**Background**

Farm cooperatives and spraying contractors treat small, steep or wet fields that a tractor can't enter. Today they carry knapsack sprayers. They want a six-rotor crop-spraying drone, ordered through agricultural dealers, that travels in a pickup and is repaired on the farm with hand tools.

**Goals**

- Carry 10 litres of liquid (10 kg) and empty the tank within 7 minutes of spraying.
- Hover fully loaded for 10 minutes on one battery, at about 3.2 kW.
- Weigh 14 kg ready to fly without liquid and 24 kg at take-off, because many countries tighten their rules at 25 kg.
- Let one person put it away without tools and with the propellers on.
- Sell to dealers at about 5,000 euros without battery.

**Constraints**

- Volume: 200 a year. Tooling for the whole product stays under 15,000 euros.
- Ready to fly, it fits within 2.1 m. Put away, it fits a load bed 1.4 m square.
- It stands on a 20 degree slope, full or empty, with its propellers at least 400 mm above the ground.
- It takes the 44.4 V, 16 Ah pack that dealers stock: 185 by 146 by 75 mm, 4 kg.
- Its propellers are a stock size; dealers keep 22 to 26 inches, all with a 10 mm bore and four M3 screws on a 20 mm circle.
- Rain, spray mist and rinsing with a watering can must not reach the electronics.
- The maker is a small machine-building firm with general metalworking, plastics and electronics assembly. It buys from local subcontractors for moulding, casting, forming, cutting, coating and circuit boards, and from catalogues for standard parts.

The designer's answer:

**What the air asks for**

At 24 kg each of six rotors holds up 39 N. The propeller size decides the power. A 24 inch disc has 0.292 m² of area, so the ideal power is 6 × 39.2 × √(39.2 / (2 × 1.2 × 0.292)) = 1.76 kW. If propeller, motor and controller together give 60%, that is 2.9 kW. A 22 inch propeller raises it to 3.2 kW and leaves nothing for extra mass. A 26 inch one needs a motor circle of about 1,400 mm for the same tip gap, and that hurts when the arms fold, as shown below. I take 24 inches on a 1,300 mm circle: neighbouring tips pass at 42 mm, and the span is 1.91 m.

For gusts and climbing I size the structure for 126 N a rotor, about three times the hover share.

**Getting 1.9 m into a 1.4 m load bed**

The propellers are in one piece and stay on. Arms that swing sideways would lay their discs over each other, so the arms fold downward. They can't hang straight: from a hinge 415 mm above the ground, the arm's end is 512 mm out. At 50 degrees the motor box clears flat ground by 27 mm. With the blades turned across the arms, the six propellers form a ring about 1.27 m across, with about 20 mm between neighbours. With 26 inch propellers the box would meet the ground at this angle, and longer legs cost mass.

The hinge pin lies 25 mm under the tube's axis. Thrust then shuts the joint: it presses the collar on the arm's root against a block between the body plates. The moment is 126 N × 0.45 m = 57 N m. Over the 44 mm from the pin to the collar's top edge, that is 1.3 kN. The 6 mm shoulder screw bears in both lugs, so it sees 23 MPa in double shear. The lock only holds the arm's own weight: 0.95 kg at about 0.38 m gives 3.5 N m, or 190 N on a sprung 5 mm plunger 19 mm from the pin. With the pin above the tube, thrust would load the plunger instead.

The arm is a bought carbon tube, 30 by 27 mm. At the collar's mouth it carries 126 × 0.422 = 53 N m over a section modulus of 912 mm³, which is 58 MPa. An M4 screw at each end reaches into a hole in the tube, sets the motor upright and keeps the tube in.

**A flat body that carries the arms**

Two plates 44 mm apart take each arm's moment as a pair of forces: 126 N × 0.48 m / 46.5 mm = 1.3 kN, tension below and compression above. Carbon-epoxy sheet would be lighter for the same stiffness, but it costs several times as much, and this is a large plate area. The bottom plate is 3 mm phenolic laminate. The top plate works in compression round a large hatch, so it is 2 mm G10, which is stiffer. Both are routed, with grooves 0.8 mm deep where the side panels stand in silicone.

Die casting would suit the 1,200 motor boxes a year, but its dies would break the tooling limit. Boxes, collars and blocks are milled from 6061-T6 and anodised.

**Direct drive**

Hover at the mass I finally reach, 26.1 kg, takes 333 W of ideal power a rotor. At a propeller efficiency of 80% and about 4,000 rpm, that is 1.0 N m. A reducer would save motor mass but add gears that need oil and seals. A bought 62 by 15 mm stator with its magnet ring gives 2.0 N m continuously and 3.26 N m at peak. Torque follows thrust, so 126 N needs 3.0 N m. It also needs about 6,900 rpm, and at 170 rpm per volt the motor reaches only 7,500 unloaded, so its speed under load has to be worked out and full thrust tested.

We make the base, bell and shaft round this kit. Two 626 bearings carry the 6 mm shaft. The lower one takes the thrust through a washer and an M3 screw in the shaft's end, at 25 MPa over the thread's stress area. A wave washer preloads the pair. The controller sits in the box under the motor, where slots in the floor let air through.

**Liquid and battery near the middle**

A tank behind the body would tip the aircraft as it empties. I hang a saddle-shaped tank under the body and lay the battery in the saddle. The liquid's centre is 19 mm ahead of the rotors' centre and the pack's 30 mm behind it, so the balance moves only about 10 mm between full and empty. The tank is rotationally moulded HDPE with a 3 mm wall. A blow mould would give a cheaper tank but costs too much for 200 a year.

Tank and pack share a bent 5052 tray. Four M5 × 90 screws in aluminium sleeves hang it from the leg clamps, so no plastic lies in the preload's path. With its plugs parted and two straps opened, the pack is lifted over the tray's rear lips and drawn out to the rear.

A 3 l/min pump feeds two nozzles of 1 l/min each. Their booms hold them 674 mm out, under the side rotors, so that the downwash carries the spray. They fold up on friction hinges: disc springs give about 1.4 N m, and the boom's weight needs about 0.25.

**Standing on a slope**

The two leg hoops are only 180 mm apart. Empty, the mass centre is about 360 mm up and 7 mm behind the middle, so bare feet would let the aircraft tip at 13 degrees. Skids 440 mm long raise that to about 30 degrees. The hoops are 20 by 1.5 mm tube, bent in the softer T4 temper and aged to T6 afterwards. With the full aircraft at rest, each leg bends at its clamp with 64 N × 0.26 m = 17 N m, or 44 MPa. A landing at three times the weight gives 133 MPa.

**Current and wiring**

Six motors at 68 A make 408 A at peak. The pack gives 480 A, and its plugs are good for 450 A briefly. Heavy leads run to a distribution board between the plates, then a pair goes through each arm. Loops inside the body give the 22 mm that an arm draws as it folds. Foam plugs close the arm openings, and a cover with a gasket closes the hatch. Motor feeds have no fuse, because a blown one would drop the aircraft. Pump and avionics have their own.

**Assembly and service**

Tray, sleeves and hoops go together first, then tank, rails, skids and pump. In each arm the controller's plug is mated and sealed before the motor plate closes the box. The bottom plate with its blocks is bolted to the clamps, followed by the distribution board, finished arms, booms, panels and top plate. The supply board and avionics enter through the hatch, and the propellers come last. For service, three screws open the cover, and each arm unplugs under it once the avionics deck and supply board are lifted out.

**Check**

- Payload: missed until the tank has baffles, because it must not fly with liquid before. It has room, an estimated 11.1 litres to its roof; carrying 10 litres in flight is to be tested once they are in.
- Emptying in 7 minutes: 5 minutes at the nozzles' rating; to be tested.
- Mass: missed. Body 1.95, arms 4.56, rotors 1.14, legs and booms 1.8, tank and pump 2.1, electronics 0.5 and pack 4.0 make an estimated 16.1 kg, and 26.1 kg at take-off. Under a 25 kg rule the user may fill only 8.9 litres. The two body plates weigh only about 0.8 kg, so carbon-epoxy there can't close the gap; the 5.7 kg in arms and rotors is where to look first. Motors, boxes and collars are about 3.6 kg of it, and a third off them, at some cost in peak thrust, saves only 1.2 of the 2.1 kg that must go. Legs, body and tank have to be lightened too, the more so as baffles add mass. If that falls short, will the buyer accept less than 10 litres where the 25 kg rule applies?
- Hover: ten minutes are to be tested. At 26.1 kg I expect 3.3 kW, which misses the aim of 3.2 kW until mass comes off. Ten minutes then use about 560 of the pack's 710 Wh. At 24 kg it is 2.9 kW.
- Ready to fly: met, 1.91 m of 2.1 m. Put away: met, 1.27 m of 1.4 m.
- Stowing without tools, propellers on: met by plunger knobs and friction hinges, but the blades must first be turned across the arms, and the booms go up before the side arms come down. That one person can fold it and lift its 16.1 kg is to be tried.
- Slope: met on the estimated mass centre, about 30 degrees empty, the worse case, against 20.
- Propeller height: met, over 470 mm at the blades' lowest edge, where 400 is asked.
- Stock propellers: met, 24 inches with the dealers' bore and screw circle. Stock pack: the lined tray leaves only 0.5 mm a side, so the packs' tolerance and swelling have to be checked.
- Repair with hand tools: screws and plugs allow it, but changing a motor's pressed-in lower bearing is to be tried.
- Rain and rinsing: missed at the motor boxes, whose air openings let water in and need hoods on top. The controllers there are potted, but water reaches their plugs. In a bare plug it can stop a motor and bring the aircraft down, so each mated pair and its lead ends are sealed with silicone and self-fusing tape at assembly, and again after a repair. These seals and the body are to be tested. The pack and its plugs lie open under the body and need a splash guard.
- Price and tooling: not shown until parts, work and tools are costed against 5,000 and 15,000 euros. Laminate plates, milled metal and the rotational mould keep the tooling small.

Weak spots: the nozzles hang 56 mm above the ground when let down, so stubble can reach them; shorter nozzle bodies or a higher cross tube must lift them. On rough ground a folded arm may touch, so the fold angle has to shrink, for which 1.4 m leaves room. The tank has no baffles, so sloshing needs flight tests. Surging liquid could bring the aircraft down, so baffles must go in before those flights; their shape and mass have to be worked out. Phenolic edges take up some water and have to be lacquered. The model doesn't yet have the baffles, hoods, splash guard, motor plugs' seals, higher nozzles, smaller fold angle, lacquered edges or any lightening of the arms, rotors, legs, body and tank.

design.py (build123d, millimetres) builds the pieces and their assembly, and ends with product, the parts list, where each made piece names the folder of its shop programs. Its other words: bodies: what moves as one, the first standing still; joins: how the copies of a body hold; joints: a tree, each at 0 in the pose drawn; stops: copies that meet at the end of a range; cables: drawn only; order: each copy with the way it comes from, and how far; show: about six seconds of the product at work; carries: the load of its use; yearly: how many are made in a year; spec: the ratings, loads, sizes and flows of such a product; drives: what moves each axis; tools: tool points with their payload; balances: it walks, flies, swims or balances. Part 1 of 3:

FILE: design.py
import functools
import math

from build123d import *


# ---------------------------------------------------------------- general
CLEAR = {3: 3.4, 4: 4.5, 5: 5.5}  # clearance holes
PITCH = {3: 0.5, 4: 0.7, 5: 0.8}  # ISO metric coarse
TAP_DRILL = {3: 2.5, 4: 3.3, 5: 4.2}
LARGE_WASHER = {3: (3.2, 9, 0.8), 4: (4.3, 12, 1), 5: (5.3, 15, 1.2)}  # DIN 9021
EDGE = 0.4  # broken edges and lead-ins
DOWEL_PRESS = 0.02  # holes for dowels are reamed so much under size
UP = (Align.CENTER, Align.CENTER, Align.MIN)
DOWN = (Align.CENTER, Align.CENTER, Align.MAX)
FROM_X = (Align.MIN, Align.CENTER, Align.CENTER)

# ---------------------------------------------------------------- body
ARMS = range(6)  # anticlockwise from +x; the front is +y
ARM_STEP = 60
ARM_Z, MOTOR_R = 440, 650
BODY_R, BODY_FLAT, BODY_CORNER, BODY_GAP = 194, 48, 3, 44
TOP_T, BOTTOM_T = 2, 3
FLOOR_Z, ROOF_Z = ARM_Z - BODY_GAP / 2, ARM_Z + BODY_GAP / 2
UNDER_Z, TOP_Z = FLOOR_Z - BOTTOM_T, ROOF_Z + TOP_T
BODY_SIDE = BODY_R * math.cos(math.radians(30)) + BODY_FLAT / 2 * math.sin(math.radians(30))
SPACER_R = 101
PANEL_T, PANEL_L, PANEL_SET, PANEL_PLAY = 1.5, 147, 3, 0.2
GROOVE_DEPTH = 0.8  # the panels stand in grooves of both plates, bedded in silicone at foot and ends
PANEL_H = BODY_GAP + 2 * GROOVE_DEPTH - PANEL_PLAY
WINDOW_W, WINDOW_H, WINDOW_R = 58, 28, 5
PANE_T, PANE_LAP = 1.5, 5  # a pale pane behind the window keeps spray out and lets the radios' signals through
TONGUE_Y, TONGUE_SLOT, TONGUE_SLOT_Y = -198, (70, 7), -187
TONGUE_EYE, TONGUE_EYE_D = (50, -186), 8
HATCH_R, HATCH_CORNER = 72, 10  # under the cover: the arm plugs and both boards are reached through it
GROMMET_HOLE, LEAD_GROMMET_HOLE = 11, 14
LEAD_D, BATTERY_LEADS = 10, [(-18, -143), (18, -143)]  # 25 mm2 leads leave the body behind the rear hoop
PUMP_LEAD = (48, -112)
DRAINS, DRAIN_D = [(-140, -50), (140, -50), (-140, 50), (140, 50)], 4
KEEL_NOTCH = 5  # room in the bottom plate's edge for a folded arm's keel

COVER_R, COVER_SKIRT, COVER_CROWN_R, COVER_H = 80, 11, 43, 27
COVER_T, COVER_DRAFT, COVER_CORNER = 1.8, 6, 8
COVER_FLANGE_R, COVER_SCREW_R, COVER_EAR = 84, 84, 4.5
GASKET_T, GASKET_FITTED, GASKET_W = 1.5, 1, 7  # closed-cell foam that keeps rain out of the hatch
PRESS_NUT_HOLE, PRESS_NUT_KNURL = 4.2, 4.29
LIGHT, LIGHT_Y, LIGHT_HOLE = (52, 28, 4), -153, 10

# ---------------------------------------------------------------- mast
MAST_Y, MAST_D, MAST_H = 137, 4, 181
FOOT_D, FOOT_T, FOOT_SCREW_R = 26, 5, 9.5
FOOT_POST, FOOT_H = 13.9, 17
STEM_TAIL, STEM_NECK, STEM_THREAD, STEM_PITCH, STEM_H, STEM_DEPTH = 6.5, 9, 8, 1, 35, 12  # from the pin
MAST_PIN_D, MAST_PIN_L, MAST_PIN_Z, MAST_PLAY = 3, 12, 12, 0.2
NUT_D, NUT_GRIP, NUT_H, NUT_TIP_D, NUT_BORE_D, NUT_BORE = 22, 24, 42, 11, 14, 22
SEAT_D, SEAT_T, SEAT_BOSS_D, SEAT_H, SEAT_DEPTH = 36, 3, 10, 15, 10
SEAT_Z, MAST_Z = MAST_H - SEAT_DEPTH, MAST_PIN_Z + STEM_H - STEM_DEPTH
PUCK_D, PUCK_H = 56, 14
MAST_LEAD, MAST_LEAD_HOLE = (12, 114), 8

# ---------------------------------------------------------------- arm: sizes along it are from each piece's own origin, BOX_X from the body's centre
TUBE_D, TUBE_BORE, TUBE_SEAT = 30, 27, 30.05  # the clamps' bores take a standard 30 mm carbon tube
BLOCK_L, BLOCK_CORNER, BLOCK_WALL, BLOCK_CHANNEL = 47, 2, 6, 30
BLOCK_SCREWS = [(x - BODY_R, y) for x in (153, 186) for y in (-19, 19)]
BLOCK_WINDOW, BLOCK_WINDOW_X = (23, 34, 6.5), -24.5
BLOCK_THREAD, CABLE_BORE = 8, 22
SEAL_D, SEAL_T, ARM_LEAD_D, SIGNAL_D, LEAD_RISE = 25, 4, 4.5, 2, 3  # a foam plug shuts the cable bore round the arm's three leads
# Folded with its blades turned across the arms, where the magnets' cogging keeps them, the aircraft stands on its skids and no blade meets its neighbour.
HINGE_X, HINGE_Z, HINGE_R, FOLD = 6, -25, 6, 50  # the arm folds down about a pin under the tube
HINGE_HOLE, HINGE_SHOULDER, HINGE_THREAD = 6, 40, 5  # for an ISO 7379 shoulder screw 6 x 40, whose shoulder bears in both lugs
STOP_D, STOP_L, STOP_R, STOP_PLAY = 5, 45, 28, 0.4  # a pin through both lugs runs into an arc slot in the keel's rim, whose end stops the folded arm
LOCK_R, LOCK_PIN, LOCK_HOLE, LOCK_STROKE = 19, 5, 5.2, 6  # a sprung indexing plunger in one lug drops into the keel, spread and folded
LOCK_THREAD, LOCK_PITCH, LOCK_HEX, LOCK_HEX_H, LOCK_KNOB_D, LOCK_KNOB_H = 8, 1, 10, 4, 12, 11
STOP_Z, LOCK_Z = HINGE_Z - STOP_R, HINGE_Z - LOCK_R
KEEL_LOW, KEEL_R, HEEL_R = LOCK_Z - HINGE_R, 19, 5
LUG_GAP, LUG_ROOT, WASHER_T = 22, -19, 1
LUG_LOW, HINGE_SEAT_Y = STOP_Z - HINGE_R, HINGE_SHOULDER - BODY_FLAT / 2
LUG_TOP, LUG_RELIEF, LUG_COVE = -4, 39.5, 6.5  # the lugs' cheeks rise beside the collar's ring
KEEL_W = LUG_GAP - 2 * WASHER_T - 0.2
COLLAR_D, COLLAR_L, COLLAR_STOP, COLLAR_WAY, COLLAR_SLIT = 38, 34, 2, 25, 1.5
COLLAR_BLEND, PINCH_X, PINCH_Z = 6.5, 24, -24
KEY_X, KEY_FLAT, KEY_SPOT_D, KEY_HOLE = 20, 18.5, 8.5, 4.1  # an M4 screw at each end reaches through the tube's wall, which sets the motor upright and keeps the tube in

BOX_X, BOX_L, BOX_W, BOX_CORNER = 592, 120, 56, 4
BOX_LOW, BOX_HIGH, BOX_FLOOR, BOX_WALL, BOX_END, BOX_INNER_R = -18, 13, 1.5, 3.5, 6, 10
BOX_SCREWS = [(x, y) for x in (5, BOX_L - 5) for y in (-23, 23)]
BOX_THREAD, SADDLE_THREAD = 7, 8
RECESS_H, RECESS_DEPTH, RECESS_Z, RECESS_X, RECESS_R = 20, 2, -12.5, (20, 100), 20
SADDLE_L, SADDLE_W, SADDLE_GAP, SADDLE_FLARE = 34, 48, 1, 6
SADDLE_SCREWS = [(x, y) for x in (-26, -9) for y in (-20, 20)]
CAP_L, CAP_H, CAP_ROUND, CAP_SEAT, CAP_NOTCH, CAP_KEY_X = 33, 18, 16, 7, 7, -17.5
TUBE_L = BOX_X - BODY_R - COLLAR_STOP
PLATE_T, PLATE_BULGE, PLATE_HOLE_X, PLATE_HOLE_D, PLATE_CENTRE_D = 4, 68, 102, 20, 14
MOTOR_X = MOTOR_R - BOX_X
ESC, ESC_X, ESC_SCREWS = (62, 41, 17), 41, (-20, 20)
BOX_VENTS, BOX_VENT = (84, 94, 104), (30, 5)
PHASE_PLUG, PHASE_PLUG_X, PHASE_D, PHASE_PITCH = (30, 20, 8), 65, 4, 4.4  # the motor's plug lies on the controller

# ---------------------------------------------------------------- motor: heights from its mounting face
MOTOR_Z = BOX_HIGH + PLATE_T
MOTOR_PCD, BASE_D, BASE_T = 35, 60, 5  # four M4 on a 35 mm circle
BASE_SLOT, BASE_SLOT_R = (15, 7), 24.5
BEARING_D, BEARING_W, BEARING_Z, BEARING_LAND = 19, 6, (2, 18), 16  # seats for two 626 bearings
BEARING_SEAT, BEARING_SLIDE = BEARING_D - 0.01, BEARING_D + 0.02  # the lower bearing takes the thrust in a light press fit, K7; the upper one slides, G7
WAVE_D, WAVE_BORE, WAVE_T, WAVE_FITTED, WAVE_DRAWN = 18.7, 14, 0.3, 1.6, 1.8  # a wave washer under the upper outer ring preloads both
SHAFT_D, SHAFT_PRESS, SHAFT_HEAD_D, SHAFT_HEAD_H, SHAFT_END, SHAFT_THREAD = 6, 0.02, 10, 6, 2.8, 7
STATOR_D, STATOR_H, STATOR_Z, STATOR_SEAT, STATOR_SHOULDER, SLOTS = 62, 15, 8, 24, 27, 24
TOOTH_W, COIL_ENDS = 3, [(20.5, 5), (29.3, 7)]  # radius and width of a coil at each end of its tooth
BASE_H = BEARING_Z[1] + BEARING_W
MOTOR_D, YOKE_T, YOKE_Z, MAGNET_T, MAGNETS = 68, 1.5, (6, 27), 1.2, 28
GLUE = 0.06  # play of bonded seats
BELL_SPIGOT, BELL_LIP_D, BELL_RIM, BELL_TOP, HUB_D, BELL_BOSS_D = 3, 62, 28.5, 35, 28, 9
BELL_CONE_TOP = 34
SPOKES, SPOKE_W, BELL_WINDOW, BELL_WINDOW_R = 6, 4.5, (15.5, 30.5), 2.6
SLEEVE_D, SLEEVE_BORE = 9, 6.1
PROP_PCD, PROP_HUB_D, PROP_HUB_T, PROP_BORE = 20, 30, 7, 10.1  # 10 mm bore and four M3 on 20 mm, as on 22 to 26 inch propellers
DISC_D, DISC_T = 28, 3
BLADE = [  # radius, leading edge, trailing edge, thickness, blade angle, rise
    (8, 11, -11, 6, 0, 0), (24, 13.5, -15, 6, 5, -0.3), (55, 21, -26.5, 6, 16, -2.7), (110, 29.5, -36.5, 5.2, 19, -5),
    (175, 27.5, -31.5, 4, 13.5, -2.7), (235, 21.5, -22.5, 2.9, 9.5, -0.2), (280, 16, -15, 2, 7.5, 1.4), (305, 12, -10.5, 1.4, 7, 2)]
TIP_R = 10
PROP_ANGLES = (75, 161, 150, 99, 160, 30)

# ---------------------------------------------------------------- landing gear and booms
LEG_D, LEG_WALL, HOOP_Y, HOOP_Z, HOOP_X, HOOP_BEND_R, SPLAY = 20, 1.5, 90, 401, 197, 60, 23
SKID_L, FOOT_SLEEVE_D, FOOT_SLEEVE_BORE, FOOT_SLEEVE_L, FOOT_SLEEVE_END = 440, 44, 19.4, 80, 6  # skids of the legs' tube, with foam sleeves stretched over their ends
TEE_D, TEE_L, TEE_H, TEE_SEAT = 25, 40, 44, 12  # clamp tees join legs and skids
SKID_Z = FOOT_SLEEVE_D / 2
SKID_X = HOOP_X + (HOOP_Z - SKID_Z) * math.tan(math.radians(SPLAY))
LEG_END_Z = SKID_Z + TEE_SEAT * math.cos(math.radians(SPLAY))
LEG_L = (HOOP_Z - LEG_END_Z) / math.cos(math.radians(SPLAY))
RAIL_D, RAIL_WALL, RAIL_Z = 16, 1.5, 105
RAIL_X = HOOP_X + (HOOP_Z - RAIL_Z) * math.tan(math.radians(SPLAY))
PLUG_HEAD, PLUG_HORN, PLUG_SHANK, PLUG_PLAY = 2, 3, 14, 0.3  # coped plugs in the rails' ends
INSERT_L = 20  # solid inserts keep the bolts from crushing legs and rails
RAIL_L = 2 * (HOOP_Y - LEG_D / 2 - PLUG_HEAD)
HANGER_X = 92
CLAMP_L, CLAMP_W, CLAMP_SCREW, CLAMP_GAP, CLAMP_DEPTH, CLAMP_SEAT = 40, 16, 15, 1, 20, LEG_D
SOCKET_STEP = 10  # the upper clamp's own screws stand so far inboard
CROSS, CROSS_WALL, CROSS_Y, CROSS_L = 18, 2, 35, 740
CROSS_Z = RAIL_Z + RAIL_D / 2 + CROSS / 2
BOOM, BOOM_WALL, BOOM_L, BOOM_TAIL_R, BOOM_NECK, BOOM_PIVOT = 12, 1.5, 342, 5.5, 4, 5.2  # wall, heel and pivot
BOOM_X, BOOM_Z = 344, CROSS_Z - CROSS / 2 + CROSS_WALL + BOOM / 2
BOOM_FOLD, BOOM_POSE = 111, (100, 111)
CROSS_NOTCH_X = BOOM_X + (CROSS_Z + CROSS / 2 - BOOM_Z) / math.tan(math.radians(BOOM_FOLD)) - BOOM / 2 / math.sin(math.radians(BOOM_FOLD))
BUSH_D, BUSH_L, BUSH_HOLE = 10, 3, 10.2  # disc springs press the boom's friction washers through a bush that slides in the fork's front cheek
SPRING_D, SPRING_BORE, SPRING_T, SPRING_CONE, SPRING_PRESS = 10, 5.2, 0.5, 0.25, 0.19  # DIN 2093 A10, stacked two by two: 660 N, 1.4 N m of friction
SPRING_STACK = 2 * (2 * SPRING_T + SPRING_CONE - SPRING_PRESS)
NOZZLE_X, NOZZLE_HOLE, NOZZLE_DROP = 330, 8.2, 42
TIE_X, CROSS_TIE_X, HOSE_RISE, END_CAP_T = (110, 240), 250, 5.3, 1.5  # hose clips and end caps

# ---------------------------------------------------------------- tank, battery and pump
TANK_W, TANK_REAR, TANK_NOSE = 250, -182, 296  # 10 litres and a tenth of air
TANK_BOTTOM, TANK_BELT, TANK_DECK, TANK_TOP = 155, 240, 294, 372
TANK_WALL, TANK_ROUND, BAY_ROUND, BAY_DRAFT = 3, 12, 6, 3
TANK_SLOPES = [  # a point and the outward direction of each slanted face on the right half
    ((0, TANK_REAR, TANK_BELT), (0, -1, -1)), ((0, TANK_NOSE, 340), (0, 1, -1)), ((TANK_W / 2, 0, TANK_BELT), (3, 0, -2)),
    ((TANK_W / 2, -40, 0), (8, -1, 0)), ((TANK_W / 2, 122, 0), (2, 1, 0)), ((TANK_W / 2, 105, 300), (8, 5, -4))]
BAY_W, BAY_END, CHEEK_END, NICHE_W = 160, 110, 72, 208
NECK_Y, NECK_D, NECK_BORE, NECK_H, NECK_PITCH = 232, 88, 80, 22, 3  # spin-welded filler with an 80 mm mouth
FILLER_HOLE, LID_D, LID_H = 84, 96, 22
TANK_INSERTS = [(side * x, y) for x, y in ((92, -116), (66, 73)) for side in (-1, 1)]  # blind M5 inserts, spin-welded into the deck
TANK_INSERT_D, TANK_INSERT_H, TANK_INSERT_THREAD = 20, 7, 10.5
OUTLET, FITTING_HOLE = (-30, 68), 12.5  # the outlet and the inserts have the same pilot
STRAINER_THREAD, STRAINER_PITCH, STRAINER_HEAD, STRAINER_NECK, STRAINER_L, STRAINER_BARB = 28, 2, 16, 8, 52, (30, -10)
HANGERS = [(x, y) for x in (-HANGER_X, HANGER_X) for y in (-HOOP_Y, HOOP_Y)]
HANGER_D, HANGER_WALL, HANGER_SCREW_L = 10, 2, 90  # each screw preloads washer, tray, sleeve and clamp, all of metal, so that the sleeve takes the side load
LEAD_CLIP_Z, LEAD_CLIP_EYE = 340, 10
BATTERY, BATTERY_Y, BATTERY_PLAY = (146, 185, 75), -30, 2
TRAY_T, TRAY_R, TRAY_LEAD, TRAY_EAR = 2.5, 2.5, 1.5, 9  # thickness, inside radius, flat ahead of each bend, and metal round the screws
TRAY_Z = TANK_DECK + TANK_INSERT_H
TRAY_X = BATTERY[0] / 2 + BATTERY_PLAY - TRAY_R - TRAY_LEAD
TRAY_REAR, TRAY_FRONT = (BATTERY_Y + side * (BATTERY[1] / 2 + BATTERY_PLAY - TRAY_R - TRAY_LEAD) for side in (-1, 1))
TRAY_LIP, SIDE_LIP_W, END_LIP_W, TRAY_WINDOW = 12, 132, 22, (88, 26)  # the pack drops in ahead of the rear lips, between the side guides and against the front stop
TRAY_TABS = [  # the middle of the root, the direction and the width of each upturned tab
    *[((side * TRAY_X, -6), 90 - 90 * side, SIDE_LIP_W) for side in (1, -1)], ((0, TRAY_FRONT), 90, END_LIP_W), *[((x, TRAY_REAR), 270, END_LIP_W) for x in (-55, 0, 55)]]
LINER_H = TRAY_LIP - TRAY_T - TRAY_R
TRAY_SLOT, TRAY_SLOTS, TRAY_SLOT_STEP, TRAY_SLOT_X, TRAY_SLOT_ANGLE = (44, 13), 6, 25, 24, 30
HANGER_L = HOOP_Z - CLAMP_DEPTH - TRAY_Z - TRAY_T
PAD, PAD_X = (20, 170, 1.5), 58  # rubber strips under the pack, and of the same sheet inside the lips
BATTERY_Z = TRAY_Z + TRAY_T + PAD[2]
STRAP_W, STRAP_T, STRAP_X = 20, 1.5, (-30, 30)  # the straps run lengthwise between the tabs, and close on the pack's rear face
PLUG_D, PLUG_L = 16, 64
SHELF_T, SHELF_X, SHELF_Y = 2, (20, 135), (-48, 118)  # the pump's plate hangs under the cross tube
CROSS_TOP, SHELF_Z = CROSS_Z + CROSS / 2, CROSS_Z - CROSS / 2 - SHELF_T
SHELF_BOLTS = [(32, CROSS_Y), (123, CROSS_Y)]
PUMP_AT, PUMP_DROP, PUMP_FOOT, PUMP_SCREWS = (40, 80), 28, (72, 70, 6), [(x, y) for x in (10, 70) for y in (-30, 30)]
METER_AT, METER_SCREWS, TEE_AT, LINE_DROP, UNIT_PLUG = (60, -2), (-12, 12), (60, -40), 36, 16

# ---------------------------------------------------------------- boards and avionics
BOARD_T, HUB_BOARD_T, POST_H = 1.6, 2, 14  # both boards and the avionics deck stand on one set of posts, under the hatch
BOARD_Z = FLOOR_Z + POST_H
BOARD_TOP = BOARD_Z + HUB_BOARD_T
HUB_BOARD_R, POSTS = 66, [(x, y) for x in (-48, 48) for y in (-28, 28)]
OUTLET_R, OUTLET_PITCH, OUTLET_HOLE = 43, 7.2, 2.7  # the pins of the six XT60 sockets
SUPPLY_OUTLET_Y = 46  # the XT30 socket
TERMINALS, LEAD_HOLE, TERMINAL_L, TERMINAL_DROP = [(-14, 0), (14, 0)], 10, 36, 7  # the battery leads' terminals
SUPPLY_BOARD, SUPPLY_Z = (104, 64), BOARD_TOP + POST_H
INLET_AT, SOCKET_Y, SUPPLY_SOCKETS = (-26, 20), -23, (8, 23, 36)  # the inlet faces forward; flight controller, flow meter and pump face rearward
DECK_R, DECK_W, DECK_T = 69, 94, 2  # the leads pass the deck's two cut ends
DECK_Z = SUPPLY_Z + BOARD_T + POST_H
DECK_TOP = DECK_Z + DECK_T
PILOT, PILOT_PAD = (44, 84, 12), (40, 76, 3)
PILOT_ARMS = [(16, 1), (8, 1), (-8, 1), (-16, -1), (-8, -1), (16, -1)]  # the flight controller's sockets: x, and the front or rear end
PILOT_ANTENNA, PILOT_LIGHT, PILOT_SUPPLY, PILOT_RADIO_Y = (0, 1), (0, -1), (8, -1), 33
RADIO, RADIO_X = (22, 40, 10), 41


def polar(radius, angle):
    return radius * math.cos(math.radians(angle)), radius * math.sin(math.radians(angle))


def turned(point, angle):
    c, s = polar(1, angle)
    return point[0] * c - point[1] * s, point[0] * s + point[1] * c


BODY_OUTLINE = [turned((BODY_R, side * BODY_FLAT / 2), k * ARM_STEP) for k in ARMS for side in (-1, 1)]
TONGUE_X = (BODY_R + TONGUE_Y * math.sin(math.radians(ARM_STEP))) / math.cos(math.radians(ARM_STEP))
BODY_SCREWS = [turned((BODY_R + x, y), k * ARM_STEP) for k in ARMS for x, y in BLOCK_SCREWS]
SPACERS = [polar(SPACER_R, 30 + k * ARM_STEP) for k in ARMS]
COVER_SCREWS = [polar(COVER_SCREW_R, angle) for angle in (60, 180, 300)]
FOOT_SCREWS = [(side * FOOT_SCREW_R, MAST_Y) for side in (-1, 1)]
CLAMP_SCREWS = [(x, y + side * CLAMP_SCREW) for x, y in HANGERS for side in (-1, 1)]
SOCKET_SCREWS = [(x - math.copysign(SOCKET_STEP, x), y) for x, y in CLAMP_SCREWS]
LOCK_HOLES = [(HINGE_X + x, HINGE_Z + z) for x, z in (polar(LOCK_R, angle - 90) for angle in (0, FOLD))]
ARM_LEADS = [(-OUTLET_PITCH / 2, -LEAD_RISE), (OUTLET_PITCH / 2, -LEAD_RISE)]
MOTOR_SCREWS = [polar(MOTOR_PCD / 2, 45 + 90 * k) for k in range(4)]
PROP_SCREWS = [polar(PROP_PCD / 2, 90 * k) for k in range(4)]
PUMP_HOLES = [(PUMP_AT[0] + x, PUMP_AT[1] + y) for x, y in PUMP_SCREWS]
LINE_HOLES = [(METER_AT[0] + x, METER_AT[1]) for x in METER_SCREWS] + [TEE_AT]


# ================================================================ shared features
def holes(points, diameter):
    """Round holes in the open sketch."""
    with Locations(*points):
        Circle(diameter / 2, mode=Mode.SUBTRACT)


def tapped(plane, points, size, depth):
    """Blind tapped holes into a face: the thread at its major diameter, and the tap drill three pitches deeper."""
    with Locations(plane), Locations(*points):
        Cylinder(size / 2, depth, align=DOWN, mode=Mode.SUBTRACT)
        Cylinder(TAP_DRILL[size] / 2, depth + 3 * PITCH[size], align=DOWN, mode=Mode.SUBTRACT)


def lathed(profile, mode=Mode.ADD):
    """A body of revolution about z from (radius, height) corners."""
    with BuildSketch(Plane.XZ, mode=Mode.PRIVATE) as section:
        Polygon(*profile, align=None)
    revolve(section.sketch.moved(Location()), Axis.Z, mode=mode)


def panel_grooves():
    with BuildSketch(mode=Mode.PRIVATE) as grooves:
        with PolarLocations(BODY_SIDE - PANEL_SET, len(ARMS), 30):
            SlotCenterToCenter(PANEL_L, PANEL_T + PANEL_PLAY, rotation=90)
    return grooves.sketch


# ================================================================ body
def make_top_plate():
    with BuildPart() as plate:
        with BuildSketch() as outline:
            Polygon(*BODY_OUTLINE, align=None)
            fillet(outline.vertices(), BODY_CORNER)
            holes(BODY_SCREWS + SPACERS + FOOT_SCREWS, CLEAR[3])
            holes(COVER_SCREWS, PRESS_NUT_HOLE)
            holes([(0, LIGHT_Y)], LIGHT_HOLE)
            holes([MAST_LEAD], MAST_LEAD_HOLE)
            RegularPolygon(HATCH_R, 6, mode=Mode.SUBTRACT)
            fillet(outline.vertices(Select.LAST), HATCH_CORNER)
        extrude(amount=TOP_T)
        extrude(panel_grooves(), GROOVE_DEPTH, mode=Mode.SUBTRACT)
    return plate.part


def make_bottom_plate():
    with BuildPart() as plate:
        with BuildSketch() as outline:
            Polygon(*BODY_OUTLINE[:9], (-TONGUE_X, TONGUE_Y), (TONGUE_X, TONGUE_Y), *BODY_OUTLINE[11:], align=None)  # the rear arms' flats run on into the tongue
            fillet(outline.vertices().filter_by(lambda v: v.Y > TONGUE_Y + 1), BODY_CORNER)
            fillet(outline.vertices().group_by(Axis.Y)[0], 10)
            holes(BODY_SCREWS + SPACERS + POSTS, CLEAR[3])
            holes(SOCKET_SCREWS, CLEAR[4])
            holes(BATTERY_LEADS, LEAD_GROMMET_HOLE)
            holes([PUMP_LEAD], GROMMET_HOLE)
            holes(DRAINS, DRAIN_D)
            holes([(side * TONGUE_EYE[0], TONGUE_EYE[1]) for side in (-1, 1)], TONGUE_EYE_D)
            with Locations((0, TONGUE_SLOT_Y)):
                SlotOverall(*TONGUE_SLOT, mode=Mode.SUBTRACT)
            with PolarLocations(BODY_R, len(ARMS)):
                RectangleRounded(2 * KEEL_NOTCH, LUG_GAP + 2, 2, mode=Mode.SUBTRACT)
        extrude(amount=-BOTTOM_T)
        extrude(panel_grooves(), -GROOVE_DEPTH, mode=Mode.SUBTRACT)
    return plate.part


def make_side_panel():
    with BuildPart() as panel:
        with BuildSketch():
            RectangleRounded(PANEL_L, PANEL_H, 0.5)
        extrude(amount=PANEL_T / 2, both=True)
    return panel.part


def make_rear_panel():
    with BuildPart() as panel:
        with BuildSketch():
            RectangleRounded(PANEL_L, PANEL_H, 0.5)
            RectangleRounded(WINDOW_W, WINDOW_H, WINDOW_R, mode=Mode.SUBTRACT)
        extrude(amount=PANEL_T / 2, both=True)
    return panel.part


def make_window_pane():
    with BuildPart() as pane:
        with BuildSketch():
            RectangleRounded(WINDOW_W + 2 * PANE_LAP, WINDOW_H + 2 * PANE_LAP, WINDOW_R)
        extrude(amount=PANE_T)
    return pane.part


def cover_shape(inset):
    """The cover's faceted dome, or the room under it."""
    across = 1 / math.cos(math.radians(30))
    shoulder = COVER_R - COVER_SKIRT * math.tan(math.radians(COVER_DRAFT)) * across
    with BuildPart() as dome:
        with BuildSketch(Plane.XY.offset(-COVER_CORNER)):
            RegularPolygon(COVER_R, 6)
        extrude(amount=COVER_CORNER + COVER_H - COVER_CORNER / 2)
        skirt = Plane((COVER_R / across, 0, 0), z_dir=(1, 0, math.tan(math.radians(COVER_DRAFT))))
        roof = Plane((COVER_CROWN_R / across, 0, COVER_H), z_dir=(COVER_H - COVER_SKIRT, 0, (shoulder - COVER_CROWN_R) / across))
        for k in ARMS:
            for facet in (skirt, roof):
                split(bisect_by=Plane(Rot(0, 0, 30 + k * ARM_STEP) * facet.offset(-COVER_CORNER / 2).location), keep=Keep.BOTTOM)
        offset(amount=COVER_CORNER / 2 - inset, kind=Kind.ARC)
        split(bisect_by=Plane.XY)
    return dome.part


def cover_flange():
    with BuildSketch(mode=Mode.PRIVATE) as flange:
        RegularPolygon(COVER_FLANGE_R, 6)
        fillet(flange.vertices(), COVER_CORNER)
        for screw in COVER_SCREWS:
            SlotCenterPoint((screw[0] / 2, screw[1] / 2), screw, 2 * COVER_EAR)
        fillet(flange.vertices().filter_by(lambda v: any(COVER_EAR + 0.2 < math.dist((v.X, v.Y), screw) < 1.3 * COVER_EAR for screw in COVER_SCREWS)), 4)
        holes(COVER_SCREWS, CLEAR[3])
    return flange.sketch


def make_cover():
    outside, inside = cover_shape(0), cover_shape(COVER_T)
    with BuildPart() as cover:
        extrude(cover_flange(), COVER_T)
        add(outside)
        add(inside, mode=Mode.SUBTRACT)
    return cover.part


def make_cover_gasket():
    with BuildPart() as gasket:
        with BuildSketch():
            add(cover_flange())
            RegularPolygon(COVER_FLANGE_R - GASKET_W, 6, mode=Mode.SUBTRACT)
        extrude(amount=GASKET_T)
    return gasket.part


def make_avionics_deck():
    with BuildPart() as deck:
        with BuildSketch() as outline:
            RegularPolygon(DECK_R, 6)
            Rectangle(2 * DECK_R, DECK_W, mode=Mode.INTERSECT)
            fillet(outline.vertices(), HATCH_CORNER)
            holes(POSTS, CLEAR[3])
        extrude(amount=DECK_T)
    return deck.part


def make_pilot_pad():
    with BuildPart() as pad:
        with BuildSketch():
            RectangleRounded(*PILOT_PAD[:2], 4)
        extrude(amount=PILOT_PAD[2])
    return pad.part


def make_distribution_board():
    with BuildPart() as board:
        with BuildSketch():
            RegularPolygon(HUB_BOARD_R, 6, rotation=30)
            holes(POSTS, 3.2)
            holes(TERMINALS, LEAD_HOLE)
            holes([turned((OUTLET_R, side * OUTLET_PITCH / 2), k * ARM_STEP) for k in ARMS for side in (-1, 1)], OUTLET_HOLE)
        extrude(amount=HUB_BOARD_T)
    return board.part


def make_supply_board():
    with BuildPart() as board:
        with BuildSketch():
            Rectangle(*SUPPLY_BOARD)
            holes(POSTS, 3.2)
        extrude(amount=BOARD_T)
    return board.part


# ================================================================ mast
def make_mast_foot():
    r = FOOT_POST / 2
    with BuildPart() as foot:
        lathed([(0, 0), (FOOT_D / 2, 0), (FOOT_D / 2, FOOT_T - EDGE), (FOOT_D / 2 - EDGE, FOOT_T), (r, FOOT_T), (r, FOOT_H - 0.8), (r - 0.8, FOOT_H), (0, FOOT_H)])
        with BuildSketch(Plane.XY.offset(MAST_PIN_Z - STEM_TAIL / 2)):  # the slot's floor is the stop of the folded mast
            with Locations((0, r)):
                SlotCenterToCenter(2 * r, STEM_TAIL + MAST_PLAY, rotation=90)
        extrude(amount=FOOT_H, mode=Mode.SUBTRACT)
        with Locations((0, 0, MAST_PIN_Z)):
            Cylinder((MAST_PIN_D - DOWEL_PRESS) / 2, FOOT_D, rotation=(0, 90, 0), mode=Mode.SUBTRACT)
        with Locations((-FOOT_SCREW_R, 0), (FOOT_SCREW_R, 0)):
            Cylinder(3 / 2, FOOT_T, align=UP, mode=Mode.SUBTRACT)
    return foot.part


def make_mast_collar():
    """Screws down the stem and over the foot's post, which locks the mast upright."""
    bore, r = NUT_BORE_D / 2, STEM_THREAD / 2
    with BuildPart() as collar:
        lathed([(bore + EDGE, 0), (NUT_D / 2 - EDGE, 0), (NUT_D / 2, EDGE), (NUT_D / 2, NUT_GRIP), (NUT_TIP_D / 2, NUT_H), (r, NUT_H), (r, NUT_BORE), (bore, NUT_BORE), (bore, EDGE)])
    return collar.part


def make_mast_stem():
    tail, r, bore = STEM_TAIL / 2, STEM_THREAD / 2, (MAST_D + 0.1) / 2
    with BuildPart() as stem:
        Sphere(tail, arc_size2=0, align=None)
        lathed([(0, 0), (tail, 0), (tail, STEM_NECK), (r, STEM_NECK), (r, STEM_H - 0.8), (r - 0.8, STEM_H), (bore, STEM_H), (bore, STEM_H - STEM_DEPTH), (0, STEM_H - STEM_DEPTH)])
        Cylinder((MAST_PIN_D + 0.1) / 2, STEM_THREAD, rotation=(0, 90, 0), mode=Mode.SUBTRACT)
    return stem.part


def make_antenna_seat():
    bore = (MAST_D + 0.1) / 2
    with BuildPart() as seat:
        lathed([(bore, 0), (SEAT_BOSS_D / 2 - EDGE, 0), (SEAT_BOSS_D / 2, EDGE), (SEAT_BOSS_D / 2, SEAT_H - SEAT_T), (SEAT_D / 2 - EDGE, SEAT_H - SEAT_T),
                (SEAT_D / 2, SEAT_H - SEAT_T + EDGE), (SEAT_D / 2, SEAT_H), (0, SEAT_H), (0, SEAT_DEPTH), (bore, SEAT_DEPTH)])
    return seat.part


# ================================================================ arm
def make_root_block():
    """Stands between the plates; its origin is the middle of the face that the arm's collar butts on."""
    half = BODY_GAP / 2
    with BuildPart() as block:
        with BuildSketch() as plan:
            with Locations((-BLOCK_L / 2, 0)):
                Rectangle(BLOCK_L, BODY_FLAT)
            fillet(plan.vertices().group_by(Axis.X)[0], BLOCK_CORNER)
            with Locations((-BLOCK_WALL - BLOCK_L, 0)):
                SlotOverall(2 * BLOCK_L, BLOCK_CHANNEL, mode=Mode.SUBTRACT)
        extrude(amount=half, both=True)
        with BuildSketch(Plane.XZ) as lug:
            Polygon((0, LUG_TOP), (0, LUG_LOW), (HINGE_X + HINGE_R, LUG_LOW), (HINGE_X + HINGE_R, LUG_TOP), align=None)
            fillet(lug.vertices().group_by(Axis.X)[-1], HINGE_R)
        extrude(amount=BODY_FLAT / 2, both=True)
        with BuildSketch(Plane.YZ):  # room for the collar's ring and keel
            with Locations((0, LUG_ROOT)):
                RectangleRounded(LUG_RELIEF, BODY_GAP, LUG_COVE, align=(Align.CENTER, Align.MIN))
            Rectangle(LUG_GAP, 2 * BODY_GAP, align=(Align.CENTER, Align.MAX))
        extrude(amount=HINGE_X + HINGE_R, mode=Mode.SUBTRACT)
        with BuildSketch(Plane.XZ):
            with Locations((BLOCK_WINDOW_X, 0)):
                RectangleRounded(*BLOCK_WINDOW)
        extrude(amount=BODY_FLAT, both=True, mode=Mode.SUBTRACT)
        with Locations(Plane.YZ):
            Cylinder(CABLE_BORE / 2, BLOCK_CHANNEL, align=DOWN, mode=Mode.SUBTRACT)
            Cone(CABLE_BORE / 2, CABLE_BORE / 2 + 2 * EDGE, 2 * EDGE, align=DOWN, mode=Mode.SUBTRACT)
        with Locations((HINGE_X, HINGE_SEAT_Y, HINGE_Z)):  # the pin passes one lug, seats in the other and screws into it
            Cylinder(HINGE_HOLE / 2, BODY_FLAT, rotation=(90, 0, 0), align=UP, mode=Mode.SUBTRACT)
            Cylinder(HINGE_THREAD / 2, BODY_FLAT, rotation=(90, 0, 0), align=DOWN, mode=Mode.SUBTRACT)
        with Locations((HINGE_X, 0, STOP_Z)):
            Cylinder((STOP_D - DOWEL_PRESS) / 2, BODY_FLAT, rotation=(90, 0, 0), mode=Mode.SUBTRACT)
        with Locations((HINGE_X, 0, LOCK_Z)):
            Cylinder(LOCK_THREAD / 2, BODY_FLAT, rotation=(90, 0, 0), align=UP, mode=Mode.SUBTRACT)
        tapped(Plane.XY.offset(half), BLOCK_SCREWS, 3, BLOCK_THREAD)
        tapped(Plane((0, 0, -half), x_dir=(1, 0, 0), z_dir=(0, 0, -1)), BLOCK_SCREWS, 3, BLOCK_THREAD)
    return block.part


def make_arm_seal():
    """Slit from the rim to each hole for laying the leads in; the slits are not drawn."""
    with BuildPart() as seal:
        with BuildSketch():
            Circle(SEAL_D / 2)
            holes(ARM_LEADS, ARM_LEAD_D)
            holes([(0, LEAD_RISE)], SIGNAL_D)
        extrude(amount=SEAL_T)
    return seal.part


def collar_section():
    """The ring with its keel."""
    with BuildSketch(mode=Mode.PRIVATE) as section:
        Circle(COLLAR_D / 2)
        Rectangle(KEEL_W, -KEEL_LOW, align=(Align.CENTER, Align.MAX))
        fillet(section.vertices().filter_by(lambda v: HINGE_Z < v.Y < -1), COLLAR_BLEND)
    return section.sketch


def stop_slot():
    """The stop pin's way through the keel, in x and z: it meets the slot's end only when the arm is folded."""
    slack = math.degrees(STOP_PLAY / 2 / STOP_R)
    with BuildSketch(mode=Mode.PRIVATE) as slot:
        with BuildLine() as way:
            CenterArc((HINGE_X, HINGE_Z), STOP_R, -90, FOLD - slack)
        SlotArc(way.wire(), STOP_D + STOP_PLAY)
    return slot.sketch


def make_arm_collar():
    """Clamps the tube's root; its origin is the middle of its rear face."""
    with BuildPart() as collar:
        extrude(Plane.YZ * collar_section(), COLLAR_L)
        fillet(collar.edges().filter_by(Axis.Y).group_by(Axis.Z)[0].sort_by(Axis.X)[0], HEEL_R)
        fillet(collar.edges().filter_by(Axis.Y).group_by(Axis.Z)[0].sort_by(Axis.X)[-1], KEEL_R)
        with Locations(Plane.YZ):
            Cylinder(COLLAR_WAY / 2, COLLAR_L, align=UP, mode=Mode.SUBTRACT)
            Cone(COLLAR_WAY / 2 + 2 * EDGE, COLLAR_WAY / 2, 2 * EDGE, align=UP, mode=Mode.SUBTRACT)
            with Locations((0, 0, COLLAR_STOP)):
                Cylinder(TUBE_SEAT / 2, COLLAR_L, align=UP, mode=Mode.SUBTRACT)
            with Locations((0, 0, COLLAR_L)):
                Cone(TUBE_SEAT / 2, TUBE_SEAT / 2 + EDGE, EDGE, align=DOWN, mode=Mode.SUBTRACT)
        Box(COLLAR_L, COLLAR_SLIT, -KEEL_LOW, align=(Align.MIN, Align.CENTER, Align.MAX), mode=Mode.SUBTRACT)
        extrude(Plane.XZ * stop_slot(), KEEL_W, both=True, mode=Mode.SUBTRACT)
        with BuildSketch(Plane.XZ):
            with Locations((HINGE_X, HINGE_Z)):
                Circle(HINGE_HOLE / 2)
            with Locations(*LOCK_HOLES):
                Circle(LOCK_HOLE / 2)
        extrude(amount=KEEL_W / 2 + 1, both=True, mode=Mode.SUBTRACT)
        with Locations((PINCH_X, 0, PINCH_Z)):
            Cylinder(CLEAR[4] / 2, KEEL_W, rotation=(90, 0, 0), align=UP, mode=Mode.SUBTRACT)
            Cylinder(4 / 2, KEEL_W, rotation=(90, 0, 0), align=DOWN, mode=Mode.SUBTRACT)
        with Locations((KEY_X, -KEY_FLAT, 0)):
            Cylinder(KEY_SPOT_D / 2, KEY_FLAT, rotation=(90, 0, 0), align=UP, mode=Mode.SUBTRACT)
            Cylinder(4 / 2, KEY_FLAT, rotation=(90, 0, 0), align=DOWN, mode=Mode.SUBTRACT)
    return collar.part


def make_motor_box():
    """Holds the speed controller; its origin is on the tube's axis, where the tube ends."""
    with BuildPart() as box:
        with BuildSketch(Plane.XY.offset(BOX_LOW)):
            RectangleRounded(BOX_L, BOX_W, BOX_CORNER, align=FROM_X[:2])
        extrude(amount=BOX_HIGH - BOX_LOW)
        with BuildSketch(Plane.XY.offset(BOX_LOW)) as saddle:
            half = [(-SADDLE_L, -SADDLE_W / 2), (-SADDLE_FLARE, -SADDLE_W / 2), (BOX_CORNER / 2, -BOX_W / 2), (BOX_L / 2, -BOX_W / 2)]
            Polygon(*half, *[(x, -y) for x, y in reversed(half)], align=None)
            fillet(saddle.vertices().group_by(Axis.X)[1], 8)
            fillet(saddle.vertices().group_by(Axis.X)[0], BOX_CORNER / 2)
        extrude(amount=-BOX_LOW - SADDLE_GAP / 2)
        with BuildSketch(Plane.XY.offset(BOX_LOW + BOX_FLOOR)):
            with Locations((BOX_L / 2, 0)):
                RectangleRounded(BOX_L - 2 * BOX_END, BOX_W - 2 * BOX_WALL, BOX_INNER_R)
        extrude(amount=BOX_HIGH - BOX_LOW, mode=Mode.SUBTRACT)
        with BuildSketch(Plane.XY.offset(RECESS_Z)):
            with Locations(*[(sum(RECESS_X) / 2, side * (BOX_W / 2 - RECESS_DEPTH + RECESS_R)) for side in (-1, 1)]):
                SlotCenterToCenter(RECESS_X[1] - RECESS_X[0], 2 * RECESS_R)
        extrude(amount=RECESS_H, mode=Mode.SUBTRACT)
        with BuildSketch(Plane.XY.offset(BOX_LOW)):
            with Locations(*[(x, 0) for x in BOX_VENTS]):
                SlotOverall(*BOX_VENT, rotation=90)
            with Locations(*[(ESC_X + x, 0) for x in ESC_SCREWS]):
                Circle(CLEAR[3] / 2)
        extrude(amount=BOX_FLOOR, mode=Mode.SUBTRACT)
        with Locations(Plane.YZ):
            Cylinder(TUBE_SEAT / 2, SADDLE_L, align=DOWN, mode=Mode.SUBTRACT)
            Cylinder(CABLE_BORE / 2, 2 * BOX_END, align=UP, mode=Mode.SUBTRACT)
        tapped(Plane.XY.offset(BOX_HIGH), BOX_SCREWS, 3, BOX_THREAD)
        tapped(Plane.XY.offset(-SADDLE_GAP / 2), SADDLE_SCREWS, 3, SADDLE_THREAD)
    return box.part


def make_box_cap():
    """The upper half of the tube clamp, in the motor box's coordinates."""
    with BuildPart() as cap:
        with BuildSketch(Plane.YZ.offset(-SADDLE_L)) as section:
            with Locations((0, SADDLE_GAP / 2)):
                Rectangle(SADDLE_W, CAP_H - SADDLE_GAP / 2, align=(Align.CENTER, Align.MIN))
            fillet(section.vertices().group_by(Axis.Y)[-1], CAP_ROUND)
            Circle(TUBE_SEAT / 2, mode=Mode.SUBTRACT)
        extrude(amount=CAP_L)
        with BuildSketch(Plane.XY.offset(CAP_SEAT)):
            for x, y in SADDLE_SCREWS:
                SlotCenterPoint((x, 1.5 * y), (x, y), CAP_NOTCH)
        extrude(amount=CAP_H, mode=Mode.SUBTRACT)
        with Locations(*SADDLE_SCREWS):
            Hole(CLEAR[3] / 2)
        with Locations((CAP_KEY_X, 0)):
            Hole(4 / 2)
    return cap.part


def make_motor_plate():
    with BuildPart() as plate:
        with BuildSketch() as outline:
            RectangleRounded(BOX_L, BOX_W, BOX_CORNER, align=FROM_X[:2])
            with Locations((MOTOR_X, 0)):
                Circle(PLATE_BULGE / 2)
            fillet(outline.vertices().filter_by(lambda v: abs(v.X - MOTOR_X) < PLATE_BULGE / 2 - 1), 20)
            holes(BOX_SCREWS, CLEAR[3])
            holes([(PLATE_HOLE_X, 0)], PLATE_HOLE_D)
            holes([(MOTOR_X, 0)], PLATE_CENTRE_D)
            holes([(MOTOR_X + x, y) for x, y in MOTOR_SCREWS], CLEAR[4])
            with Locations((MOTOR_X - BASE_SLOT_R, 0), (MOTOR_X + BASE_SLOT_R, 0)):
                SlotOverall(*BASE_SLOT, rotation=90, mode=Mode.SUBTRACT)
        extrude(amount=PLATE_T)
    return plate.part


# ================================================================ motor
def make_motor_base():
    seat, slide, land, post, rim = BEARING_SEAT / 2, BEARING_SLIDE / 2, BEARING_LAND / 2, (STATOR_SEAT - GLUE) / 2, BASE_D / 2
    low, high = BEARING_Z[0] + BEARING_W, BEARING_Z[1] - WAVE_FITTED
    with BuildPart() as base:
        lathed([(seat + EDGE, 0), (rim, 0), (rim, BASE_T - EDGE), (rim - EDGE, BASE_T), (STATOR_SHOULDER / 2, BASE_T), (STATOR_SHOULDER / 2, STATOR_Z),
                (post, STATOR_Z), (post, BASE_H - EDGE), (post - EDGE, BASE_H), (slide + EDGE, BASE_H), (slide, BASE_H - EDGE), (slide, high), (land, high),
                (land, low), (seat, low), (seat, EDGE)])
        with BuildSketch():
            with PolarLocations(BASE_SLOT_R, 4):
                SlotOverall(*BASE_SLOT, rotation=90)
            with Locations(*MOTOR_SCREWS):
                Circle(4 / 2)
        extrude(amount=BASE_T, mode=Mode.SUBTRACT)
    return base.part


def bell_windows():
    with BuildSketch(mode=Mode.PRIVATE) as windows:
        Circle(BELL_WINDOW[1])
        Circle(BELL_WINDOW[0], mode=Mode.SUBTRACT)
        with PolarLocations(0, SPOKES):
            Rectangle(MOTOR_D, SPOKE_W, align=FROM_X[:2], mode=Mode.SUBTRACT)
        fillet(windows.vertices(), BELL_WINDOW_R)
    return windows.sketch


BELL_BORE = SHAFT_D - SHAFT_PRESS
BELL_SPIGOT_D = MOTOR_D - 2 * YOKE_T - GLUE


def make_motor_bell():
    bore, rim, low = BELL_BORE / 2, MOTOR_D / 2, YOKE_Z[1] - BELL_SPIGOT
    with BuildPart() as bell:
        lathed([(bore, BASE_H), (BELL_BOSS_D / 2, BASE_H), (BELL_BOSS_D / 2, YOKE_Z[1]), (BELL_LIP_D / 2, YOKE_Z[1]),
                (BELL_LIP_D / 2, low), (BELL_SPIGOT_D / 2 - EDGE, low), (BELL_SPIGOT_D / 2, low + EDGE), (BELL_SPIGOT_D / 2, YOKE_Z[1]),
                (rim, YOKE_Z[1]), (rim, BELL_RIM), (HUB_D / 2, BELL_CONE_TOP), (HUB_D / 2, BELL_TOP), (bore + EDGE, BELL_TOP), (bore, BELL_TOP - EDGE)])
        extrude(bell_windows(), BELL_TOP, mode=Mode.SUBTRACT)
        with Locations(*PROP_SCREWS):
            Hole(3 / 2)
    return bell.part


def make_motor_shaft():
    """Its head centres the propeller."""
    r, head, top = SHAFT_D / 2, SHAFT_HEAD_D / 2, BELL_TOP + SHAFT_HEAD_H
    with BuildPart() as shaft:
        lathed([(0, SHAFT_END), (r - EDGE, SHAFT_END), (r, SHAFT_END + EDGE), (r, BELL_TOP), (head, BELL_TOP), (head, top - EDGE), (head - EDGE, top), (0, top)])
        tapped(Plane((0, 0, SHAFT_END), z_dir=(0, 0, -1)), [(0, 0)], 3, SHAFT_THREAD + 1)
    return shaft.part


def make_bearing_sleeve():
    return ring(SLEEVE_BORE, SLEEVE_D, BEARING_Z[1] - BEARING_Z[0] - BEARING_W)


def make_propeller_disc():
    with BuildPart() as disc:
        Cylinder(DISC_D / 2, DISC_T, align=UP)
        chamfer(disc.edges().sort_by(Axis.Z)[-1], EDGE)
        with Locations(*PROP_SCREWS):
            Hole(CLEAR[3] / 2)
    return disc.part


def make_stator_core():
    with BuildPart() as core:
        with BuildSketch(Plane.XY.offset(STATOR_Z)):
            Circle(STATOR_D / 2)
            Circle(STATOR_D / 2 - 1.2, mode=Mode.SUBTRACT)
            with PolarLocations(STATOR_D / 2, SLOTS, 180 / SLOTS):
                Rectangle(4, 1.6, mode=Mode.SUBTRACT)
            with PolarLocations(24, SLOTS):
                Rectangle(12.6, TOOTH_W)
            Circle(20)
            holes([(0, 0)], STATOR_SEAT)
        extrude(amount=STATOR_H)
    return core.part


def make_stator_winding():
    """A coil on each tooth, and the ring of links under them."""
    with BuildPart() as coil:
        for radius, width in COIL_ENDS:
            with BuildSketch(Plane.YZ.offset(radius)):
                with Locations((0, STATOR_Z + STATOR_H / 2)):
                    SlotOverall(STATOR_H + 4.6, width, rotation=90)
        loft()
        with Locations((0, 0, STATOR_Z)):
            Box(STATOR_D, TOOTH_W + 0.1, STATOR_H, align=UP, mode=Mode.SUBTRACT)
    with BuildPart() as winding:
        with PolarLocations(0, SLOTS):
            add(coil.part)
        lathed([(20.2, STATOR_Z - 1.8), (21.2, STATOR_Z - 1.8), (21.2, STATOR_Z - 0.4), (20.2, STATOR_Z - 0.4)])
    return winding.part


def make_magnet_ring():
    inside = MOTOR_D / 2 - YOKE_T
    with BuildPart() as rotor:
        lathed([(inside, YOKE_Z[0]), (MOTOR_D / 2, YOKE_Z[0]), (MOTOR_D / 2, YOKE_Z[1]), (inside, YOKE_Z[1])])
        with BuildSketch(Plane.XY.offset(STATOR_Z)):
            with PolarLocations(inside - MAGNET_T, MAGNETS):
                Rectangle(MAGNET_T + 0.2, 5.6, align=FROM_X[:2])
        extrude(amount=STATOR_H)
    return rotor.part


@functools.cache
def make_propeller_ccw():
    sections = []
    for radius, lead, trail, thick, angle, rise in BLADE:
        camber = min(angle, 10) / 300 * (lead - trail)
        frame = Plane.YZ.offset(radius) * Pos(0, PROP_HUB_T / 2 + rise - camber / 2) * Rot(0, 0, angle)
        upper, lower = ([(lead + (trail - lead) * s, 4 * camber * s * (1 - s) + side * thick * half)
                         for s, half in ((0, 0), (0.05, 0.28), (0.3, 0.5), (0.65, 0.38), (0.9, 0.17), (1, 0))] for side in (1, -1))
        sections.append(frame * Face(Wire([Edge.make_spline([Vector(p) for p in side], parameters=list(range(6))) for side in (upper, lower)])))
    tip, lead, trail = BLADE[-1][:3]
    with BuildPart() as blade:
        loft(sections)
        with BuildSketch() as plan:
            Polygon((0, -10 * TIP_R), (tip - 1, trail + 1), (tip - 1, lead - 1), (0, 10 * TIP_R), align=None)
            fillet(plan.vertices().group_by(Axis.X)[-1], TIP_R)
        extrude(amount=PROP_HUB_D, both=True, mode=Mode.INTERSECT)
    with BuildPart() as propeller:
        Cylinder(PROP_HUB_D / 2, PROP_HUB_T, align=UP)
        with PolarLocations(0, 2):
            add(blade.part)
        Hole(PROP_BORE / 2)
        with Locations(*PROP_SCREWS):
            Hole(3.2 / 2)
    return propeller.part


def make_propeller_cw():
    with BuildPart() as propeller:
        add(make_propeller_ccw())
        mirror(about=Plane.XZ, mode=Mode.REPLACE)
    return propeller.part

# ================================================================ landing gear and booms
LEG_FOOT = (HOOP_X + LEG_L * math.sin(math.radians(SPLAY)), LEG_END_Z - HOOP_Z)


def make_leg_hoop():
    """Two legs of one tube; its origin is the middle of its level top."""
    x, z = LEG_FOOT
    with BuildPart() as hoop:
        with BuildLine(Plane.XZ) as path:
            FilletPolyline((-x, z), (-HOOP_X, 0), (HOOP_X, 0), (x, z), radius=HOOP_BEND_R)
        with BuildSketch(Plane(path.line @ 0, z_dir=path.line % 0)):
            Circle(LEG_D / 2)
            holes([(0, 0)], LEG_D - 2 * LEG_WALL)
        sweep(path=path.line)
        with Locations((-RAIL_X, 0, RAIL_Z - HOOP_Z), (RAIL_X, 0, RAIL_Z - HOOP_Z)):
            Cylinder(CLEAR[5] / 2, 2 * LEG_D, rotation=(90, 0, 0), mode=Mode.SUBTRACT)
    return hoop.part


def make_skid():
    with BuildPart() as skid:
        with BuildSketch(Plane.XZ):
            Circle(LEG_D / 2)
            holes([(0, 0)], LEG_D - 2 * LEG_WALL)
        extrude(amount=SKID_L / 2, both=True)
    return skid.part


def make_upper_clamp():
    with BuildPart() as clamp:
        with BuildSketch(Plane.XY.offset(CLAMP_GAP / 2)):
            with Locations((-SOCKET_STEP / 2, 0)):
                RectangleRounded(CLAMP_W + SOCKET_STEP, CLAMP_L, 3)
            holes([(x, y) for x in (0, -SOCKET_STEP) for y in (-CLAMP_SCREW, CLAMP_SCREW)], 4)
        extrude(amount=UNDER_Z - HOOP_Z - CLAMP_GAP / 2)
        Cylinder(CLAMP_SEAT / 2, CLAMP_L, rotation=(0, 90, 0), mode=Mode.SUBTRACT)
    return clamp.part


def make_lower_clamp():
    with BuildPart() as clamp:
        with BuildSketch(Plane.XY.offset(-CLAMP_DEPTH)):
            RectangleRounded(CLAMP_W, CLAMP_L, 3)
            holes([(0, -CLAMP_SCREW), (0, CLAMP_SCREW)], CLEAR[4])
            holes([(0, 0)], 5)
        extrude(amount=CLAMP_DEPTH - CLAMP_GAP / 2)
        Cylinder(CLAMP_SEAT / 2, CLAMP_L, rotation=(0, 90, 0), mode=Mode.SUBTRACT)
    return clamp.part


def make_side_rail():
    with BuildPart() as rail:
        with BuildSketch(Plane.XZ):
            Circle(RAIL_D / 2)
            holes([(0, 0)], RAIL_D - 2 * RAIL_WALL)
        extrude(amount=RAIL_L / 2, both=True)
        with Locations((0, CROSS_Y)):
            Hole(CLEAR[5] / 2)
    return rail.part


def make_rail_plug():
    """Bonded into a rail; its head is coped to the leg, which lies along y."""
    shank = (RAIL_D - 2 * RAIL_WALL - PLUG_PLAY) / 2
    with BuildPart() as plug:
        lathed([(5 / 2, -PLUG_SHANK), (shank - EDGE, -PLUG_SHANK), (shank, EDGE - PLUG_SHANK), (shank, 0), (RAIL_D / 2, 0),
                (RAIL_D / 2, PLUG_HEAD + PLUG_HORN), (5 / 2, PLUG_HEAD + PLUG_HORN)])
        with Locations((0, 0, PLUG_HEAD + LEG_D / 2)):
            Cylinder(LEG_D / 2, 2 * RAIL_D, rotation=(90, 0, 0), mode=Mode.SUBTRACT)
    return plug.part


def tube_insert(bore):
    """Fills a tube where an M5 bolt crosses it along y."""
    with BuildPart() as insert:
        Cylinder((bore - PLUG_PLAY) / 2, INSERT_L)
        chamfer(insert.edges().filter_by(GeomType.CIRCLE), EDGE)
        Cylinder(CLEAR[5] / 2, bore, rotation=(90, 0, 0), mode=Mode.SUBTRACT)
    return insert.part


def make_leg_insert():
    return tube_insert(LEG_D - 2 * LEG_WALL)


def make_rail_insert():
    return tube_insert(RAIL_D - 2 * RAIL_WALL)


def make_cross_tube():
    """Its ends are opened on top into forks for the booms: the floor stops them level, the notch's edge folded."""
    inner = CROSS - 2 * CROSS_WALL
    with BuildPart() as tube:
        with BuildSketch(Plane.YZ):
            Rectangle(CROSS, CROSS)
            Rectangle(inner, inner, mode=Mode.SUBTRACT)
        extrude(amount=CROSS_L / 2, both=True)
        with BuildSketch():
            with Locations(*[(side * (CROSS_NOTCH_X + CROSS_L / 8), 0) for side in (-1, 1)]):
                RectangleRounded(CROSS_L / 4, inner, 0.8)
        extrude(amount=CROSS, mode=Mode.SUBTRACT)
        with Locations((-RAIL_X, 0), (RAIL_X, 0)):
            Hole(CLEAR[5] / 2)
        with Locations(*[(x, 0) for x, y in SHELF_BOLTS]):
            Hole(CLEAR[4] / 2)
        with Locations((-BOOM_X, 0, BOOM_Z - CROSS_Z), (BOOM_X, 0, BOOM_Z - CROSS_Z)):
            Cylinder(BOOM_PIVOT / 2, CROSS, rotation=(90, 0, 0), align=UP, mode=Mode.SUBTRACT)
            Cylinder(BUSH_HOLE / 2, CROSS, rotation=(90, 0, 0), align=DOWN, mode=Mode.SUBTRACT)
    return tube.part


def make_boom():
    """Along x from its pivot, as it lies when let down."""
    with BuildPart() as boom:
        with BuildSketch(Plane.XZ):
            Circle(BOOM_TAIL_R)
            Polygon((0, -BOOM_TAIL_R), (BOOM_NECK, -BOOM / 2), (BOOM_L, -BOOM / 2), (BOOM_L, BOOM / 2), (BOOM_NECK, BOOM / 2), (0, BOOM_TAIL_R), align=None)
            holes([(0, 0)], BOOM_PIVOT)
        extrude(amount=BOOM / 2, both=True)
        Box(3 * BOOM_L, BOOM - 2 * BOOM_WALL, BOOM - 2 * BOOM_WALL, mode=Mode.SUBTRACT)
        with Locations((NOZZLE_X, 0)):
            Hole(NOZZLE_HOLE / 2)
    return boom.part


# ================================================================ tank
def tank_shape(inset):
    """The tank's outside, or the room inside it: a hopper with a bay for the battery between two cheeks, and a filler nose."""
    with BuildPart() as hull:
        with Locations((0, TANK_REAR + TANK_ROUND, TANK_BOTTOM + TANK_ROUND)):
            Box(TANK_W - 2 * TANK_ROUND, TANK_NOSE - TANK_REAR - 2 * TANK_ROUND, TANK_TOP - TANK_BOTTOM - 2 * TANK_ROUND, align=(Align.CENTER, Align.MIN, Align.MIN))
        for (x, y, z), (nx, ny, nz) in TANK_SLOPES:
            for side in (1, -1) if nx else (1,):
                split(bisect_by=Plane((side * x, y, z), z_dir=(side * nx, ny, nz)).offset(-TANK_ROUND), keep=Keep.BOTTOM)
        offset(amount=TANK_ROUND - inset, kind=Kind.ARC)
    bay_x, niche_x, cheek_y = BAY_W / 2 - BAY_ROUND, NICHE_W / 2 - BAY_ROUND, CHEEK_END + BAY_ROUND
    half = [(TANK_W, -TANK_W), (TANK_W, -cheek_y), (bay_x, -cheek_y), (bay_x, cheek_y), (niche_x, cheek_y), (niche_x, BAY_END - BAY_ROUND)]
    with BuildPart() as bay:
        with BuildSketch(Plane.XY.offset(TANK_DECK + BAY_ROUND)) as plan:
            Polygon(*half, *[(-x, y) for x, y in reversed(half)], align=None)
            fillet(plan.vertices().filter_by(lambda v: abs(abs(v.X) - bay_x) < 0.1), 16)
            fillet(plan.vertices().filter_by(lambda v: abs(abs(v.X) - niche_x) < 0.1), 4)
        extrude(amount=TANK_TOP - TANK_DECK)
        draft(bay.faces().filter_by(lambda face: abs(face.normal_at().Z) < 0.1), Plane.XY.offset(TANK_DECK + BAY_ROUND), -BAY_DRAFT)
        offset(amount=BAY_ROUND + inset, kind=Kind.ARC)
    skin = hull.part.shell()
    with BuildPart() as tank:
        add(hull.part)
        add(bay.part, mode=Mode.SUBTRACT)
        fillet([edge for edge in tank.edges() if max(bay.part.distance_to(edge @ 0.5), skin.distance_to(edge @ 0.5)) < 0.001], BAY_ROUND - inset)
    return tank.part


def make_tank():
    outside, inside = tank_shape(0), tank_shape(TANK_WALL)
    with BuildPart() as tank:
        add(outside)
        add(inside, mode=Mode.SUBTRACT)
        with Locations((*OUTLET, TANK_BOTTOM), *[(*p, TANK_DECK) for p in TANK_INSERTS]):
            Cylinder(FITTING_HOLE / 2, 4 * TANK_WALL, mode=Mode.SUBTRACT)
        with Locations((0, NECK_Y, TANK_TOP)):
            Cylinder(FILLER_HOLE / 2, 4 * TANK_WALL, mode=Mode.SUBTRACT)
    return tank.part


def make_hanger_sleeve():
    return ring(HANGER_D - 2 * HANGER_WALL, HANGER_D, HANGER_L)
